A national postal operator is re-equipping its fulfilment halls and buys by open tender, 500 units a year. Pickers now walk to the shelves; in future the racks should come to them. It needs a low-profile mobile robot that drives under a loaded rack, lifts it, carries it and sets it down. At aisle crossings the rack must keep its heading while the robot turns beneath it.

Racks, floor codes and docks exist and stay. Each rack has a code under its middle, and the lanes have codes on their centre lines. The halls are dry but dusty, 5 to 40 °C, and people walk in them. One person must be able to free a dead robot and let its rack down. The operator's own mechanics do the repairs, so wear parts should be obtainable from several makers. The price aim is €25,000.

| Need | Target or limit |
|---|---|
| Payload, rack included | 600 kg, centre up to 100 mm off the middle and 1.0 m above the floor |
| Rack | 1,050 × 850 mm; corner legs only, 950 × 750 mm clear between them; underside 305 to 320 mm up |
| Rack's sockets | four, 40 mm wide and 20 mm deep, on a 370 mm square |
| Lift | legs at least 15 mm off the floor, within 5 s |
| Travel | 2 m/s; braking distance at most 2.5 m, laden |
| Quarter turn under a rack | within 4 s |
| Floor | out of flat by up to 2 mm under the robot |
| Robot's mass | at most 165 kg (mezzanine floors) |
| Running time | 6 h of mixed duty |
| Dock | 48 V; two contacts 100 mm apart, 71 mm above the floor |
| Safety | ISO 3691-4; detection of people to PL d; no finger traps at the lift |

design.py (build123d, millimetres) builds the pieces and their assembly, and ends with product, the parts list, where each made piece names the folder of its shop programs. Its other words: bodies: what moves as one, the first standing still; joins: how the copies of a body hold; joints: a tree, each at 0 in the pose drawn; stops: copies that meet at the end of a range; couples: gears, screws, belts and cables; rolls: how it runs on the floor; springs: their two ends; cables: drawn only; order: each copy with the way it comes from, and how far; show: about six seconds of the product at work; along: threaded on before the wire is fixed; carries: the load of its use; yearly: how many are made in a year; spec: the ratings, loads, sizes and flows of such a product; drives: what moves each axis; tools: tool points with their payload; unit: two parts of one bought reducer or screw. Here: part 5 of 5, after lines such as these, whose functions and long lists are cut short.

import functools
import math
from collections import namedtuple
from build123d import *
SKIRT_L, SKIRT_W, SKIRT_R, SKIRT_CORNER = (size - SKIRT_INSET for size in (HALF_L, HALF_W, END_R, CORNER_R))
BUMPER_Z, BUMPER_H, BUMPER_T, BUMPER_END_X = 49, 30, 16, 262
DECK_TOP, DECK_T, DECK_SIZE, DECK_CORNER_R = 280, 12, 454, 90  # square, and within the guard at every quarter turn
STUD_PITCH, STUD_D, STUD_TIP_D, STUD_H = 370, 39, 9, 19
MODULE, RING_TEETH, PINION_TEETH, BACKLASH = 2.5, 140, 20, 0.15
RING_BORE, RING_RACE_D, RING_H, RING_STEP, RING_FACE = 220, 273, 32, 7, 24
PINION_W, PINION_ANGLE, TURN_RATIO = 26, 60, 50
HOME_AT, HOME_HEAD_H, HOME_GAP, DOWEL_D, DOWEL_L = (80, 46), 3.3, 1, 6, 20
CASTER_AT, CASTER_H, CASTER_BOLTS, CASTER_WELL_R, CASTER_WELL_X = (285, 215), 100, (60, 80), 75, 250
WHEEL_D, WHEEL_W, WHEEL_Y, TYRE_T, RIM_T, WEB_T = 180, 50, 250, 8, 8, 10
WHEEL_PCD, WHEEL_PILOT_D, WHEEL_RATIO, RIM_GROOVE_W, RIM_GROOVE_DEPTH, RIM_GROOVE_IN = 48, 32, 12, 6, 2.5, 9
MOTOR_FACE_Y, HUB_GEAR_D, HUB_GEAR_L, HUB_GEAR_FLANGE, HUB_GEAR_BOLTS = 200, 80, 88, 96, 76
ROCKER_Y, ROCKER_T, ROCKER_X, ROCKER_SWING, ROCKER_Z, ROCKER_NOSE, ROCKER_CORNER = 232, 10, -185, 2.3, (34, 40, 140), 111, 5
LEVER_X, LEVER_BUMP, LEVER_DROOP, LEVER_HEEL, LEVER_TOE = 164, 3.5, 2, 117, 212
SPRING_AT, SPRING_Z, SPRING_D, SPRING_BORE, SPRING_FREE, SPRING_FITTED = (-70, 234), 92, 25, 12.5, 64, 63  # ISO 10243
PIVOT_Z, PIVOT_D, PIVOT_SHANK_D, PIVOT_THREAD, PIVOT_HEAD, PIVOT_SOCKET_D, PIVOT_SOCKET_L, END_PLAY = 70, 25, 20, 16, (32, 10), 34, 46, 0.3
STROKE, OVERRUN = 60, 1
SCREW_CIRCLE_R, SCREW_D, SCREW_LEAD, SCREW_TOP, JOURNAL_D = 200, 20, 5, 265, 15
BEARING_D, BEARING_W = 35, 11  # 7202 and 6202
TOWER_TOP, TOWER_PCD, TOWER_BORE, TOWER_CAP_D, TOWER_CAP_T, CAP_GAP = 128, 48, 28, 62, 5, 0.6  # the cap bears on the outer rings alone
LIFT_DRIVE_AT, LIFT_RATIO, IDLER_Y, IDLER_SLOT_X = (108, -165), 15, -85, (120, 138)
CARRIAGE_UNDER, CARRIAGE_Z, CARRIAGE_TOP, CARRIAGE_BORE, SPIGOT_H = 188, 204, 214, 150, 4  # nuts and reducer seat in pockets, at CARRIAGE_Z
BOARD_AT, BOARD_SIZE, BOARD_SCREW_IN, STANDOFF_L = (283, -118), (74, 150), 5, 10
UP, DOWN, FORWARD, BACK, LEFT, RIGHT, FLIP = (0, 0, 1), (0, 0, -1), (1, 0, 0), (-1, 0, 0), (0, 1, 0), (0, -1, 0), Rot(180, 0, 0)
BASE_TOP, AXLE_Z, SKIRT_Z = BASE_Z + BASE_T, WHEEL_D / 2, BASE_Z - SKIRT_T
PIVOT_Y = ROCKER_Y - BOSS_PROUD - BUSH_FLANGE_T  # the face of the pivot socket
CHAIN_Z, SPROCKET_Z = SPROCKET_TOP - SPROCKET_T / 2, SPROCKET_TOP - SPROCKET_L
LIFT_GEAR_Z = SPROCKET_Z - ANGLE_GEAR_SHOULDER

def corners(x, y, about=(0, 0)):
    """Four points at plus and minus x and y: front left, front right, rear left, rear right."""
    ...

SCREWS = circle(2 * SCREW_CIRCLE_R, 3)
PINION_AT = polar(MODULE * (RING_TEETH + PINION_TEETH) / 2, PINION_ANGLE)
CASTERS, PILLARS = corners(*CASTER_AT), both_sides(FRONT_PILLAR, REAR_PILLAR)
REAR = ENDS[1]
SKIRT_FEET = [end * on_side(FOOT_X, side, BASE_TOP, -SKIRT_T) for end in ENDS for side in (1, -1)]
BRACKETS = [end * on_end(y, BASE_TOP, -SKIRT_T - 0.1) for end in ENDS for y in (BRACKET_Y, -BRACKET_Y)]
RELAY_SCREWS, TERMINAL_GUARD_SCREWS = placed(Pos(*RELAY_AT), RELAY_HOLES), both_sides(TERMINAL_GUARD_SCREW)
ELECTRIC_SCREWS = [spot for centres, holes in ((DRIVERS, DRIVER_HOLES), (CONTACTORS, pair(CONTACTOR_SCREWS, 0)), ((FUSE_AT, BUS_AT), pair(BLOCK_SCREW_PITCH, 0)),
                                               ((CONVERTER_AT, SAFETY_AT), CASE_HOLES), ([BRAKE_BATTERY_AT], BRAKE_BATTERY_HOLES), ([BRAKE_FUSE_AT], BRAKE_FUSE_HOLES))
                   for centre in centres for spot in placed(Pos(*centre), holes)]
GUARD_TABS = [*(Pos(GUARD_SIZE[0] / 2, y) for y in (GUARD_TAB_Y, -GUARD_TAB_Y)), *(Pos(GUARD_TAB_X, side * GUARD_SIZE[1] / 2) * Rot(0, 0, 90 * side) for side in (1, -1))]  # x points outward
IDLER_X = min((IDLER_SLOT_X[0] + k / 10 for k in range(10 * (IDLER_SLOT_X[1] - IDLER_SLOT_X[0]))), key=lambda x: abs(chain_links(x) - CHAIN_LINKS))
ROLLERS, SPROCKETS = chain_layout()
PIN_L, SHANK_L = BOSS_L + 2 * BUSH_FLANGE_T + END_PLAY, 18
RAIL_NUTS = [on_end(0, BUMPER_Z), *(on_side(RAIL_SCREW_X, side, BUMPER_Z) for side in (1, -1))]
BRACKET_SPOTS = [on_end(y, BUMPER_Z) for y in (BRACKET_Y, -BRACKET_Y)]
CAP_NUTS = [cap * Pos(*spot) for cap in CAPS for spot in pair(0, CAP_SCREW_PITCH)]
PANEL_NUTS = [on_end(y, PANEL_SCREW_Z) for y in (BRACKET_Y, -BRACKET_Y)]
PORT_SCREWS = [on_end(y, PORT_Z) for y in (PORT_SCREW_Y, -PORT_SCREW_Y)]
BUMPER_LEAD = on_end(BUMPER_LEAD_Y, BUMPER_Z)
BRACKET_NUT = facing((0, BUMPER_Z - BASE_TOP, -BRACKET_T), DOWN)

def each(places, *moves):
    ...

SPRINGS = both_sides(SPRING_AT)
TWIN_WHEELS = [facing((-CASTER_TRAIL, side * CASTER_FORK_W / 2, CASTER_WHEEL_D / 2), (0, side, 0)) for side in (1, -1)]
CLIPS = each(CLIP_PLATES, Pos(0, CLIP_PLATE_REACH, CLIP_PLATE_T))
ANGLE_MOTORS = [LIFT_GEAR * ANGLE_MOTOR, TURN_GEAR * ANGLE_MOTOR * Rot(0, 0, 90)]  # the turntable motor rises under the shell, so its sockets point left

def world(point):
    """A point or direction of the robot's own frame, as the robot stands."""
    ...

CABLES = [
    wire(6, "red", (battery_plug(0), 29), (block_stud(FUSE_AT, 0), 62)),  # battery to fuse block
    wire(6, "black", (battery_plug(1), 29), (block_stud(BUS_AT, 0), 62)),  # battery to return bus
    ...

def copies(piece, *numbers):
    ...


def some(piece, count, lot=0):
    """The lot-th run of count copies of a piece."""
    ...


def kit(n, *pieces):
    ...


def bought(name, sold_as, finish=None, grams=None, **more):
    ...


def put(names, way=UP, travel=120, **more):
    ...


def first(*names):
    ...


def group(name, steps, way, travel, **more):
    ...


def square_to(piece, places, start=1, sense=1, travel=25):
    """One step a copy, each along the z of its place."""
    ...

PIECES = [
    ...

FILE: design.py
    *(bought(name, sold_as) for sold_as, names in {
        "ISO4762 M3x6": ("Camera screw", "Ring light screw", "Board screw"), "ISO4762 M4x8": ("Computer screw", "Resistor screw"), "ISO4762 M4x10": ("Unit screw", "Light socket screw"),
        "ISO4762 M4x22": ("Lamp screw",), "ISO4762 M4x40": ("Block screw",), "ISO4762 M5x16": ("Lift reducer screw",), "ISO4762 M5x20": ("Deck motor screw",),
        "ISO4762 M6x12": ("Strap screw",), "ISO4762 M6x20": ("Wheel motor screw", "Ball nut screw", "Foot screw"), "ISO4762 M6x25": ("Tower screw",), "ISO4762 M8x20": ("Wheel reducer screw",),
        "ISO4762 M8x25": ("Outer race screw",), "ISO4762 M8x30": ("Post screw",), "ISO4762 M8x40": ("Inner race screw",), "ISO4762 M8x60": ("Idler bolt",),
        "ISO7380 M3x8": ("Bezel screw",), "ISO7380 M4x8": ("Sensor screw", "Roof screw", "Bumper rail screw", "Bracket screw", "Terminal guard screw"),
        "ISO7380 M4x10": ("Well floor screw",), "ISO7380 M5x8": ("Skirt screw", "Clip screw"),
        "ISO7380 M5x10": ("Flag screw", "Guard screw", "Tray screw", "Bridge screw"), "ISO7380 M5x12": ("Shell screw",), "ISO7380 M5x16": ("Guide screw",),
        "ISO7380 M5x25": ("Clip plate screw",), "ISO7380 M6x12": ("Lift bracket screw", "Home target"), "ISO7380 M8x16": ("Caster screw",), "ISO7380 M8x20": ("Wheel screw",),
        "ISO10642 M4x16": ("Bearing cap screw",), "ISO10642 M5x20": ("Turn reducer screw",), "ISO10642 M6x16": ("End screw",), "ISO10642 M8x20": ("Stud screw",),
        "ISO7089 M6": ("Contact washer",), "ISO4035 M6": ("Contact nut",), "ISO4035 M12x1": ("Switch nut",), "ISO7040 M8": ("Idler nut",),
        "CLINCH M4": ("Clinch nut", "Bracket nut", "Tray nut"), f"STANDOFF M3x{STANDOFF_L}": ("Standoff",), f"ISO2338 {DOWEL_D}x{DOWEL_L}": ("Flange dowel",)}.items() for name in names),
]

SIDES = [(1, "left", LEFT), (2, "right", RIGHT)]
CASTER_MOUNTS = {"front left": "left lever", "front right": "right lever", "rear left": "left rocker", "rear right": "right rocker"}
CASTER_WHEELS = [f"{name} caster {k}" for name in CASTER_MOUNTS for k in (1, 2)]
MOTOR_CASE = ("motor stator", "motor brake", "motor encoder")
TURN_MOTOR_AT, LIFT_MOTOR_AT = (list(place.position) for place in ANGLE_MOTORS[::-1])


def hinge(name, on, point, axis=UP, **more):
    return {"name": name, "type": "hinge", "on": on, "moves": name, "at": world(point), "axis": world(axis), **more}


def motor(name, n):
    return kit(n, *(f"{name} {part}" for part in (*MOTOR_CASE, "motor rotor")))


def reducer(name, n=1):
    return kit(n, *(f"{name} reducer {part}" for part in ("housing", "input", "output")))


def caster_steps(n):
    return [put(kit(n, "Caster top", "Caster fork") + some("Caster wheels", 2, n - 1), DOWN), put(some("Caster screw", 4, n - 1), DOWN, 30)]


def arm_pieces(k):
    """What each lever (1, 2) and rocker (3, 4) carries."""
    return [*kit(k, "Rocker boss", "Caster plate", "Spring seat", "Caster top"), *some("Caster screw", 4, k - 1), *some("Pivot bush", 2, k - 1)]


def arm_steps(arm, k, out, end, seat_way):
    return [first(arm), put(f"Rocker boss-{k}", out, 50), put(f"Caster plate-{k}", end, 100), put(f"Spring seat-{k}", seat_way, 60),
            put(f"Pivot bush-{2 * k - 1}", [-v for v in out], 25), put(f"Pivot bush-{2 * k}", out, 25), *caster_steps(k)]


def bogie_steps(n, side, out):
    inward = [-v for v in out]
    return [
        *group(f"{side} bogie", [
            *arm_steps(f"Rocker-{n}", n + 2, out, BACK, UP),
            put(reducer("Wheel", n), inward, 80), put(some("Wheel reducer screw", 4, n - 1), out, 30),
            put(motor("Wheel", n), inward, 60), put(some("Wheel motor screw", 4, n - 1), inward, 150),
            *group(f"{side} wheel", [first(f"Wheel hub-{n}"), {"put": [f"Tyre-{n}"], "in_place": "poured"}], out, 60),  # the tyre is injected round the hub
            put(some("Wheel screw", 6, n - 1), out, 30)], out, 280),
        put(f"Pivot pin-{n + 2}", out, 100), put(f"Die spring-{n}", UP, 100),
        *group(f"{side} lever", arm_steps(f"Front lever-{n}", n, out, FORWARD, DOWN), UP, 220), put(f"Pivot pin-{n}", out, 100)]


def screw_steps(n):
    return group(f"lift screw {n}", [
        first(f"Bearing tower-{n}"), *(put(kit(k, "Screw bearing inner", "Screw bearing outer"), UP, 40) for k in (2 * n - 1, 2 * n)),
        put(f"Bearing cap-{n}", UP, 20), put(some("Bearing cap screw", 4, n - 1), UP, 20), put(f"Screw spacer-{n}", UP, 20),
        *group(f"spindle {n}", [first(*kit(n, "Ball screw", "Ball nut")), put(f"Sprocket key-{n}", Plane(SPROCKETS[n - 1]).x_dir, 30), put(f"Screw sprocket-{n}", DOWN, 80)], UP, 60),
        put(f"Screw spacer-{n + 3}", DOWN, 30), put(f"Bearing locknut-{n}", DOWN, 30)], UP, 150)


def lamp_steps(n, way):
    back = [-v for v in way]
    return [first(f"Lamp housing-{n}"), put(f"Window gasket-{n}", way, 20), put(f"Camera window-{n}", way, 20), put(f"Ring light-{n}", back, 20), put(some("Ring light screw", 4, n - 1), back, 20)]


def bracket_steps(n, way):
    return group(f"bracket {n}", [first(f"Skirt bracket-{n}"), *square_to("Bracket nut", [BRACKETS[n - 1] * BRACKET_NUT], n, travel=5)], way, 40)


def clip_pieces(n):
    return [*kit(n, "Clip plate", "Conduit clip", "Clip screw"), *some("Clip spacer", 2, n - 1), *some("Clip plate screw", 2, n - 1)]


def clip_steps(n, way):
    face = Plane(CLIPS[n - 1]).z_dir
    return [put(some("Clip spacer", 2, n - 1), way, 30), *group(f"clip {n}", [first(f"Clip plate-{n}"), put(f"Conduit clip-{n}", face, 30), put(f"Clip screw-{n}", face, 30)], way, 60),
            put(some("Clip plate screw", 2, n - 1), way, 30)]


def stop_steps(n, out):
    inward = [-v for v in out]
    return [*group(f"stop {n}", [first(f"Stop cup-{n}"), put(f"Stop button-{n}", out, 70), put(f"Stop button nut-{n}", inward, 40)], out, 70),
            {"put": [f"Stop cup nut-{n}"], "path": [world(Vector(inward) * 55), [0, 0, 150]]}]


ORDER = [
    first("Base plate-1"), put(some("Side rail", 2)), put([*some("Cross wall", 2), *some("Cross rib", 2), "Pivot rib-1"], UP, 160),
    *(step for n, _, out in SIDES for step in (put(kit(n, "Pivot plate", "Stop lug"), out, 110), put(copies("Pivot socket", n, n + 2), out, 110))),
    put("Rear bed-1"), put("Front bed-1"), put(some("Battery shelf", 2)),
    put(some("Droop buffer", 4) + some("Bump buffer", 2), UP, 30), put("Braking resistor-1", BACK, 30), put(some("Resistor screw", 2), BACK, 30),
    *clip_steps(1, LEFT),
    put(some("Proximity switch", 2), RIGHT, 30), put(some("Switch nut", 2), RIGHT, 60),
    *group("floor lamp", lamp_steps(1, DOWN), UP, 230), put(some("Lamp screw", 4), UP, 30),
    *group("cameras", [
        first("Camera bridge-1"), put("Code camera-1", DOWN), put(some("Camera screw", 2), DOWN, 20), put("Code camera-2", UP, 20), put(some("Camera screw", 2, 1), UP, 20),
        put(some("Lamp spacer", 4), UP, 20), *group("rack lamp", lamp_steps(2, UP), UP, 30), put(some("Lamp screw", 4, 1), UP, 30)], UP, 240),
    put(some("Bridge screw", 4), UP, 20),
    *group("lift drive", [
        first("Lift bracket-1"), put("Idler stud-1", UP, 20),
        *group("idler", [first("Idler sprocket-1"), put(kit(1, "Idler bearing inner", "Idler bearing outer"), DOWN, 20)], UP, 20),
        put("Idler washer-1", UP, 10), put("Idler bolt-1", UP, 70), put("Idler washer-2", DOWN, 30), put("Idler nut-1", DOWN, 30),
        *group("lift gearmotor", [first(*reducer("Lift")), put(motor("Deck", 1), (0, 1, 0), 50), put(some("Deck motor screw", 4), (0, 1, 0), 150)], DOWN, 90),
        put(some("Lift reducer screw", 4), UP, 30), put("Drive sprocket-1", UP, 30), put("End washer-4", UP, 10), put("End screw-4", UP, 20)], UP, 150,
        path=[world((0, 12, 0)), [0, 0, 150]]),
    put(some("Lift bracket screw", 3), RIGHT, 30), put(some("Bump buffer", 2, 1), DOWN, 25),
    *(step for n in (1, 2, 3) for step in screw_steps(n)),
    *(step for n in (1, 2, 3) for step in group(f"post {n}", [first(f"Post socket-{n}"), put(f"Guide post-{n}", UP, 50), put(f"Post screw-{n}", DOWN, 40)], UP, 240)),
    put(some("Tower screw", 12) + some("Foot screw", 12), UP, 30),
    *(step for n, side, out in SIDES for step in bogie_steps(n, side, out)),
    put("Servo driver-1", UP, 240, path=[world((-3, 3, 0)), [0, 0, 240]]),  # lowered beside the bed, then slid out of the caster's sweep
    put(["Servo driver-2", "Contactor-1", "Contactor-2", "Main fuse-1", "Return bus-1", "Converter-1", "Safety controller-1", "Brake battery-1", "Brake fuse-1", "Dynamic brake-1"], UP, 240),
    put(some("Unit screw", len(ELECTRIC_SCREWS + RELAY_SCREWS)), UP, 20),
    {"put": ["Chain-1"], "in_place": "threaded"},
    *group("charger", [
        first("Charging block-1"), *(step for n in (1, 2) for step in group(f"contact {n}", [first(f"Charging contact-{n}"), put(f"Contact stud-{n}", BACK, 30)], BACK, 40)),
        put(some("Contact washer", 2), FORWARD, 20), put(copies("Contact nut", 1, 3), FORWARD, 20), put(some("Cable lug", 2), FORWARD, 20), put(copies("Contact nut", 2, 4), FORWARD, 20),
        put(kit(1, "Charge socket", "Release switch"), BACK, 40)], UP, 100),
    put(some("Block screw", 2), UP, 80), *bracket_steps(3, UP), *bracket_steps(4, UP), put(some("Bracket screw", 2, 1), UP, 30),
    put("Terminal guard-1", UP, 110, path=[world((12, 0, 0)), [0, 0, 110]]), put(some("Terminal guard screw", 2), UP, 20),
    put("Battery pad-1", UP, 240), put("Battery-1", UP, 240), put("Battery strap-1", UP, 150), put(some("Strap screw", 2), UP, 20),
    *group("front tray", [
        first("Front tray-1"), put(some("Standoff", 4), DOWN, 20), put(some("Tray nut", 8), DOWN, 20), put("Tray grommet-1", UP, 20),
        put(some("Tray nut", 4, 2), BACK, 20), put(kit(1, "Slot roof", "Right slot roof"), FORWARD, 80), put(some("Roof screw", 4), FORWARD, 80),
        put("Obstacle camera-1", DOWN, 30), put(some("Sensor screw", 2, 3), UP, 20),
        *group("scanner", [first("Scanner bracket-1"), put("Laser scanner-1", FORWARD, 20), put(some("Sensor screw", 4), BACK, 20)], UP, 60),
        put(some("Sensor screw", 2, 2), UP, 20), put("Control board-1", UP, 20), put(some("Board screw", 4), UP, 20),
        put("Computer-1", UP, 50), put(some("Computer screw", 4), UP, 20), put(some("Aerial", 2), UP, 20),
        put(copies("Lamp spacer", 5, 6), UP, 20), put("Light socket-1", UP, 20), put(some("Light socket screw", 2), UP, 30)], UP, 170),
    put(some("Tray screw", 4), UP, 20),
    *group("carriage", [
        first("Carriage-1"), *(step for n in (1, 2, 3) for step in group(f"guide {n}", [first(f"Guide housing-{n}"), put(f"Guide bush-{n}", UP, 60)], UP, 60)),
        put("Lift flag-1", DOWN, 20), put(some("Flag screw", 2), DOWN, 20), *clip_steps(2, DOWN),
        *group("turn gearmotor", [first(*reducer("Turn")), put(motor("Deck", 2), FORWARD, 50), put(some("Deck motor screw", 4, 1), FORWARD, 150)], DOWN, 60),
        put(some("Turn reducer screw", 4), UP, 30), put("Proximity switch-3", UP, 30), put("Switch nut-3", UP, 40),
        *group("slewing ring", [first(*kit(1, "Slewing ring inner", "Slewing ring outer")), put(some("Flange dowel", 2), UP, 20)], UP, 50),  # pressed with the outer race on an anvil
        put(some("Inner race screw", 12), UP, 60),
        put("Pinion-1", UP, 40), put("End washer-5", UP, 10), put("End screw-5", UP, 20)], UP, 200),
    put(some("Ball nut screw", 18) + some("Guide screw", 12), UP, 50),
    put(some("End washer", 3), UP, 10), put(some("End screw", 3), UP, 20),     *group("guard", [first("Lift guard-1"), *(put(f"Guard foot-{n}", Plane(place).x_dir * -1, 25) for n, place in enumerate(GUARD_TABS, 1))], UP, 80), put(some("Guard screw", 4), UP, 60),
    *group("flange", [
        first("Turntable flange-1"), put("Home target-1", DOWN, 20),
        *group("well", [first("Well floor-1"), put("Well glass-1", UP, 20), put("Well bezel-1", UP, 20), put(some("Bezel screw", 4), DOWN, 20)], DOWN, 20),
        put(some("Well floor screw", 4), DOWN, 20)], UP, 30),
    put(some("Outer race screw", 12), UP, 40),
    put(some("Front pillar", 2) + some("Shell pillar", 2), UP, 30),
    *group("front skirt", [
        first("Front skirt-1"), *square_to("Skirt foot", SKIRT_FEET[:2], sense=-1), *square_to("Clinch nut", RAIL_NUTS + CAP_NUTS, sense=-1),
        put(["Start button-1", "Reset button-1"], LEFT, 50), put(some("Button nut", 2), RIGHT, 50),
        put("Bumper rail-1", FORWARD, 150), *bracket_steps(1, BACK), *bracket_steps(2, BACK), *square_to("Bumper rail screw", RAIL_NUTS + BRACKET_SPOTS),
        put("Bumper grommet-1", Plane(BUMPER_LEAD).z_dir, 20), put("Bumper-1", FORWARD, 150),
        *(step for n, _, out in SIDES for step in (put(f"Bumper cap-{n}", out, 30), put(some("Bumper cap screw", 2, n - 1), out, 30)))], FORWARD, 480),
    *group("rear skirt", [first("Rear skirt-1"), *square_to("Skirt foot", SKIRT_FEET[2:], 3, -1), *square_to("Clinch nut", each([REAR], *PANEL_NUTS), 8, -1)], BACK, 360),
    put(some("Skirt screw", 8) + some("Bracket screw", 2), UP, 140),
    *group("rear panel", [first("Rear panel-1"), put("Docking port-1", FORWARD, 20), *square_to("Panel screw", each([REAR], *PORT_SCREWS), 5)], BACK, 40),
    *square_to("Panel screw", each([REAR], *PANEL_NUTS, *BRACKET_SPOTS)), put(some("Dock reflector", 2), BACK, 20), put("Socket cap-1", BACK, 20),
    *stop_steps(1, RIGHT), *stop_steps(2, LEFT),
    *group("shell", [first("Shell-1"), put("Light plug-1", DOWN, 30), *(put(f"Corner lens-{n}", Vector(x, y).normalized(), 30) for n, (x, y) in enumerate(corners(1, 1), 1)),
                     *(put(f"LED strip-{n}", Vector(-x, -y).normalized(), 30) for n, (x, y) in enumerate(corners(1, 1), 1))], UP, 220),
    put(some("Shell screw", 4), UP, 20),
    *group("deck", [first("Deck-1"), put(some("Locating stud", 4), UP, 30), put(some("Stud screw", 4), DOWN, 30)], UP, 30), put(some("Deck screw", 8), UP, 40),
]

product = {
    "name": "Low-profile rack-lifting warehouse robot",
    "yearly": 500,
    "pieces": {name: entry for piece in PIECES for name, entry in piece.items()},
    "bodies": {
        "frame": ["Base plate-1"],
        **{body: names for n, side, _ in SIDES for body, names in {
            f"{side} rocker": [*kit(n, "Rocker", "Die spring", "Wheel reducer housing", *(f"Wheel {part}" for part in MOTOR_CASE)), *arm_pieces(n + 2),
                               *some("Wheel motor screw", 4, n - 1), *some("Wheel reducer screw", 4, n - 1)],
            f"{side} lever": [f"Front lever-{n}", *arm_pieces(n)],
            f"{side} wheel": [*kit(n, "Wheel reducer output", "Wheel hub", "Tyre"), *some("Wheel screw", 6, n - 1)],
            f"{side} rotor": kit(n, "Wheel motor rotor", "Wheel reducer input")}.items()},
        **{f"{name} swivel": [f"Caster fork-{n}"] for n, name in enumerate(CASTER_MOUNTS, 1)},
        **{name: [f"Caster wheels-{n}"] for n, name in enumerate(CASTER_WHEELS, 1)},
        "carriage": [*kit(1, "Carriage", "Lift flag", "Lift guard", "Turn reducer housing", "Slewing ring inner"), *kit(2, *(f"Deck {part}" for part in MOTOR_CASE)), *kit(3, "Proximity switch", "Switch nut"),
                     *some("Ball nut", 3), *some("Ball nut screw", 18), *some("Guide housing", 3), *some("Guide bush", 3), *some("Guide screw", 12), *some("Flag screw", 2), *some("Guard foot", 4), *some("Guard screw", 4),
                     *some("Turn reducer screw", 4), *some("Deck motor screw", 4, 1), *some("Inner race screw", 12), *clip_pieces(2)],
        "turntable": [*kit(1, "Slewing ring outer", "Turntable flange", "Home target", "Well floor", "Well glass", "Well bezel", "Deck"), *some("Outer race screw", 12), *some("Flange dowel", 2),
                      *some("Well floor screw", 4), *some("Bezel screw", 4), *some("Deck screw", 8), *some("Locating stud", 4), *some("Stud screw", 4)],
        "pinion": [*kit(1, "Turn reducer output", "Pinion"), *kit(5, "End washer", "End screw")],
        "turn rotor": ["Deck motor rotor-2", "Turn reducer input-1"],
        **{f"screw {n}": [*kit(n, "Ball screw", "Sprocket key", "Screw sprocket", "Screw spacer", "Bearing locknut"), f"Screw spacer-{n + 3}", *some("Screw bearing inner", 2, n - 1)] for n in (1, 2, 3)},
        "lift shaft": [*kit(1, "Lift reducer output", "Drive sprocket"), *kit(4, "End washer", "End screw")],
        "lift rotor": kit(1, "Deck motor rotor", "Lift reducer input"),
        "idler": kit(1, "Idler sprocket", "Idler bearing outer"),
    },
    "joins": [
        # The frame, the rockers and the levers are MIG welded; the feet of skirts and guard are spot welded.
        *([piece, name, "weld"] for piece, names in {
            "Base plate-1": [*some("Side rail", 2), *some("Cross wall", 2), *some("Cross rib", 2), *some("Pivot plate", 2), "Pivot rib-1"],
            **{f"Side rail-{n}": [*some("Cross rib", 2), *kit(1, "Pivot rib", "Front bed", "Rear bed"), *kit(n, "Pivot plate", "Stop lug"), *copies("Pivot socket", n, n + 2)] for n in (1, 2)},
            **{f"Pivot plate-{n}": [f"Pivot socket-{n + 2}"] for n in (1, 2)},
            "Pivot rib-1": some("Pivot socket", 2), "Cross wall-2": some("Battery shelf", 2),
            "Front bed-1": ["Cross wall-1", "Pivot rib-1"], "Rear bed-1": ["Cross wall-2", *some("Cross rib", 2)],
            **{arm: kit(k, "Rocker boss", "Caster plate", "Spring seat") for k, arm in enumerate(some("Front lever", 2) + some("Rocker", 2), 1)},
            "Lift guard-1": some("Guard foot", 4),
            "Front skirt-1": some("Skirt foot", 2), "Rear skirt-1": some("Skirt foot", 2, 1)}.items() for name in names),
        [*kit(1, "Tray grommet", "Front tray"), "snap"], [*kit(1, "Bumper grommet", "Front skirt"), "snap"],
        [*kit(1, "Well glass", "Well floor"), "glue"], [*kit(1, "Light plug", "Shell"), "glue"],
        *([name, f"Rocker boss-{k}", "press"] for k in (1, 2, 3, 4) for name in some("Pivot bush", 2, k - 1)),
        *(join for n in (1, 2) for join in (
            [*kit(n, "Tyre", "Wheel hub"), "overmould"], [f"Flange dowel-{n}", "Slewing ring outer-1", "press"],
            [*kit(n, "Window gasket", "Lamp housing"), "glue"], [*kit(n, "Camera window", "Window gasket"), "glue"],  # a bonded seal, not a squeezed one
            [*kit(n, "Contact stud", "Charging contact"), "press"], [f"Dock reflector-{n}", "Rear panel-1", "glue"])),
        *([*kit(n, "Guide bush", "Guide housing"), "press"] for n in (1, 2, 3)),
        [*kit(1, "Idler bearing outer", "Idler sprocket"), "press"], [*kit(1, "Bumper", "Bumper rail"), "glue"], [*kit(1, "Battery pad", "Base plate"), "glue"], [*kit(1, "Socket cap", "Charge socket"), "press"],
        *([name, "Front tray-1", "press"] for name in some("Standoff", 4) + some("Tray nut", 12)),
        *([*kit(n, "Bracket nut", "Skirt bracket"), "press"] for n in (1, 2, 3, 4)),
        *([f"Clinch nut-{n}", "Front skirt-1" if n < 8 else "Rear skirt-1", "press"] for n in range(1, 10)),
        *(join for n in (1, 2, 3, 4) for join in ([f"Corner lens-{n}", "Shell-1", "glue"], [*kit(n, "LED strip", "Corner lens"), "glue"])),
    ],

    "joints": [
        *(joint for _, side, (_, y, _) in SIDES for joint in (
            hinge(f"{side} rocker", "frame", (ROCKER_X, y * (PIVOT_Y + PIN_L / 2), PIVOT_Z), (0, 1, 0), range=[-ROCKER_SWING, ROCKER_SWING], holds_by="load"),
            hinge(f"{side} lever", "frame", (LEVER_X, y * (PIVOT_Y + PIN_L / 2), PIVOT_Z), (0, 1, 0), range=[-LEVER_BUMP, LEVER_DROOP], holds_by="load"),
            hinge(f"{side} wheel", f"{side} rocker", (0, y * (WHEEL_Y + WHEEL_W / 2), AXLE_Z), (0, 1, 0)),
            hinge(f"{side} rotor", f"{side} rocker", (0, y * MOTOR_FACE_Y, AXLE_Z), (0, 1, 0)))),
        *(hinge(f"{name} swivel", mount, (x, y, CASTER_H - 15)) for (name, mount), (x, y) in zip(CASTER_MOUNTS.items(), CASTERS)),
        *(hinge(f"{name} caster {k}", f"{name} swivel", (Pos(*spot) * wheel).position, (0, 1, 0)) for name, spot in zip(CASTER_MOUNTS, CASTERS) for k, wheel in enumerate(TWIN_WHEELS, 1)),
        {"name": "lift", "type": "slide", "on": "frame", "moves": "carriage", "at": [0, 0, CARRIAGE_Z], "axis": list(UP), "range": [-OVERRUN, STROKE + OVERRUN]},
        *(hinge(f"screw {n}", "frame", (*spot, TOWER_TOP - BEARING_W)) for n, spot in enumerate(SCREWS, 1)),
        hinge("lift shaft", "frame", (*LIFT_DRIVE_AT, LIFT_GEAR_Z)), hinge("lift rotor", "frame", LIFT_MOTOR_AT, (0, 1, 0)), hinge("idler", "frame", (IDLER_X, IDLER_Y, CHAIN_Z)),
        hinge("turntable", "carriage", (0, 0, CARRIAGE_TOP + RING_H / 2)), hinge("pinion", "carriage", (*PINION_AT, CARRIAGE_Z)), hinge("turn rotor", "carriage", TURN_MOTOR_AT, FORWARD),
    ],
    "stops": [
        *({"joint": f"{side} rocker", "at": end, "between": [f"Rocker-{n}", f"{name}-{n + 2}"]} for n, side, _ in SIDES for end, name in ((-ROCKER_SWING, "Bump buffer"), (ROCKER_SWING, "Droop buffer"))),
        *({"joint": f"{side} lever", "at": end, "between": kit(n, "Front lever", name)} for n, side, _ in SIDES for end, name in ((-LEVER_BUMP, "Bump buffer"), (LEVER_DROOP, "Droop buffer"))),
        {"joint": "lift", "at": -OVERRUN, "between": kit(1, "Guide housing", "Post socket")}, {"joint": "lift", "at": STROKE + OVERRUN, "between": kit(1, "Guide bush", "End washer")},
    ],
    "springs": [{"copy": f"Die spring-{n}", "from": [f"{side} rocker", world((*spot, SPRING_Z))], "to": [f"{side} lever", world((*spot, SPRING_Z + SPRING_FITTED))]}
                for (n, side, _), spot in zip(SIDES, SPRINGS)],
    "couples": [
        *({"follows": f"{side} rotor", "drive": f"{side} wheel", "ratio": WHEEL_RATIO, "between": reducer("Wheel", n)[1:], "unit": True} for n, side, _ in SIDES),
        {"follows": "screw 1", "drive": "lift", "ratio": -360 / SCREW_LEAD, "between": kit(1, "Ball screw", "Ball nut"), "unit": True},
        *({"follows": follower, "drive": "screw 1", "between": [name, "Screw sprocket-1"], "belt": "Chain-1", "crossed": follower == "idler"}
          for follower, name in (("screw 2", "Screw sprocket-2"), ("screw 3", "Screw sprocket-3"), ("lift shaft", "Drive sprocket-1"), ("idler", "Idler sprocket-1"))),
        {"follows": "lift rotor", "drive": "lift shaft", "ratio": LIFT_RATIO, "between": reducer("Lift")[1:], "unit": True},
        {"follows": "pinion", "drive": "turntable", "ratio": -RING_TEETH / PINION_TEETH, "between": kit(1, "Pinion", "Slewing ring outer")},
        {"follows": "turn rotor", "drive": "pinion", "ratio": TURN_RATIO, "between": reducer("Turn")[1:], "unit": True},
    ],
    "rolls": {"along": world(FORWARD), "wheels": [*([f"{side} wheel", f"Tyre-{n}"] for n, side, _ in SIDES), *([name, f"Caster wheels-{n}"] for n, name in enumerate(CASTER_WHEELS, 1))]},
    # Wheels: 2.4 N m x 12 x 0.94. Lift: 1.27 N m x 15 through chain and 5 mm lead, held to 10 kN (15 peak) by the driver. Turntable: held to the reducer's 30 N m x 7.
    "drives": [
        *({"joint": f"{side} wheel", "by": kit(n, "Wheel motor stator", "Wheel motor rotor"), "rated": 27, "peak": 64, "speed": 1275, "brake": True} for n, side, _ in SIDES),
        {"joint": "lift", "by": kit(1, "Deck motor stator", "Deck motor rotor"), "rated": 10000, "peak": 15000, "speed": 15, "brake": True},
        {"joint": "turntable", "by": kit(2, "Deck motor stator", "Deck motor rotor"), "rated": 200, "peak": 300, "speed": 45, "brake": True},
    ],
    "tools": [{"on": "Deck-1", "at": [0, 0, DECK_TOP], "payload_kg": 600}],
    "carries": [{"on": ["Deck-1"], "newtons": 5900}],
    "cables": CABLES,
    "order": ORDER,
    "show": [{"light": True, "seconds": 0.3}, {"move": {"roll": 400}, "seconds": 1.2}, {"move": {"lift": STROKE}, "seconds": 1.3}, {"move": {"turntable": 180}, "seconds": 1.6},
             {"move": {"roll": 0}, "seconds": 1.2}, {"move": {"lift": 0}, "seconds": 1}],
    "spec": {"size": [None, 2 * (SKIRT_W + BUMPER_T), DECK_TOP + STUD_H], "grams": 132000, "volts": 48, "run_hours": 6},
}
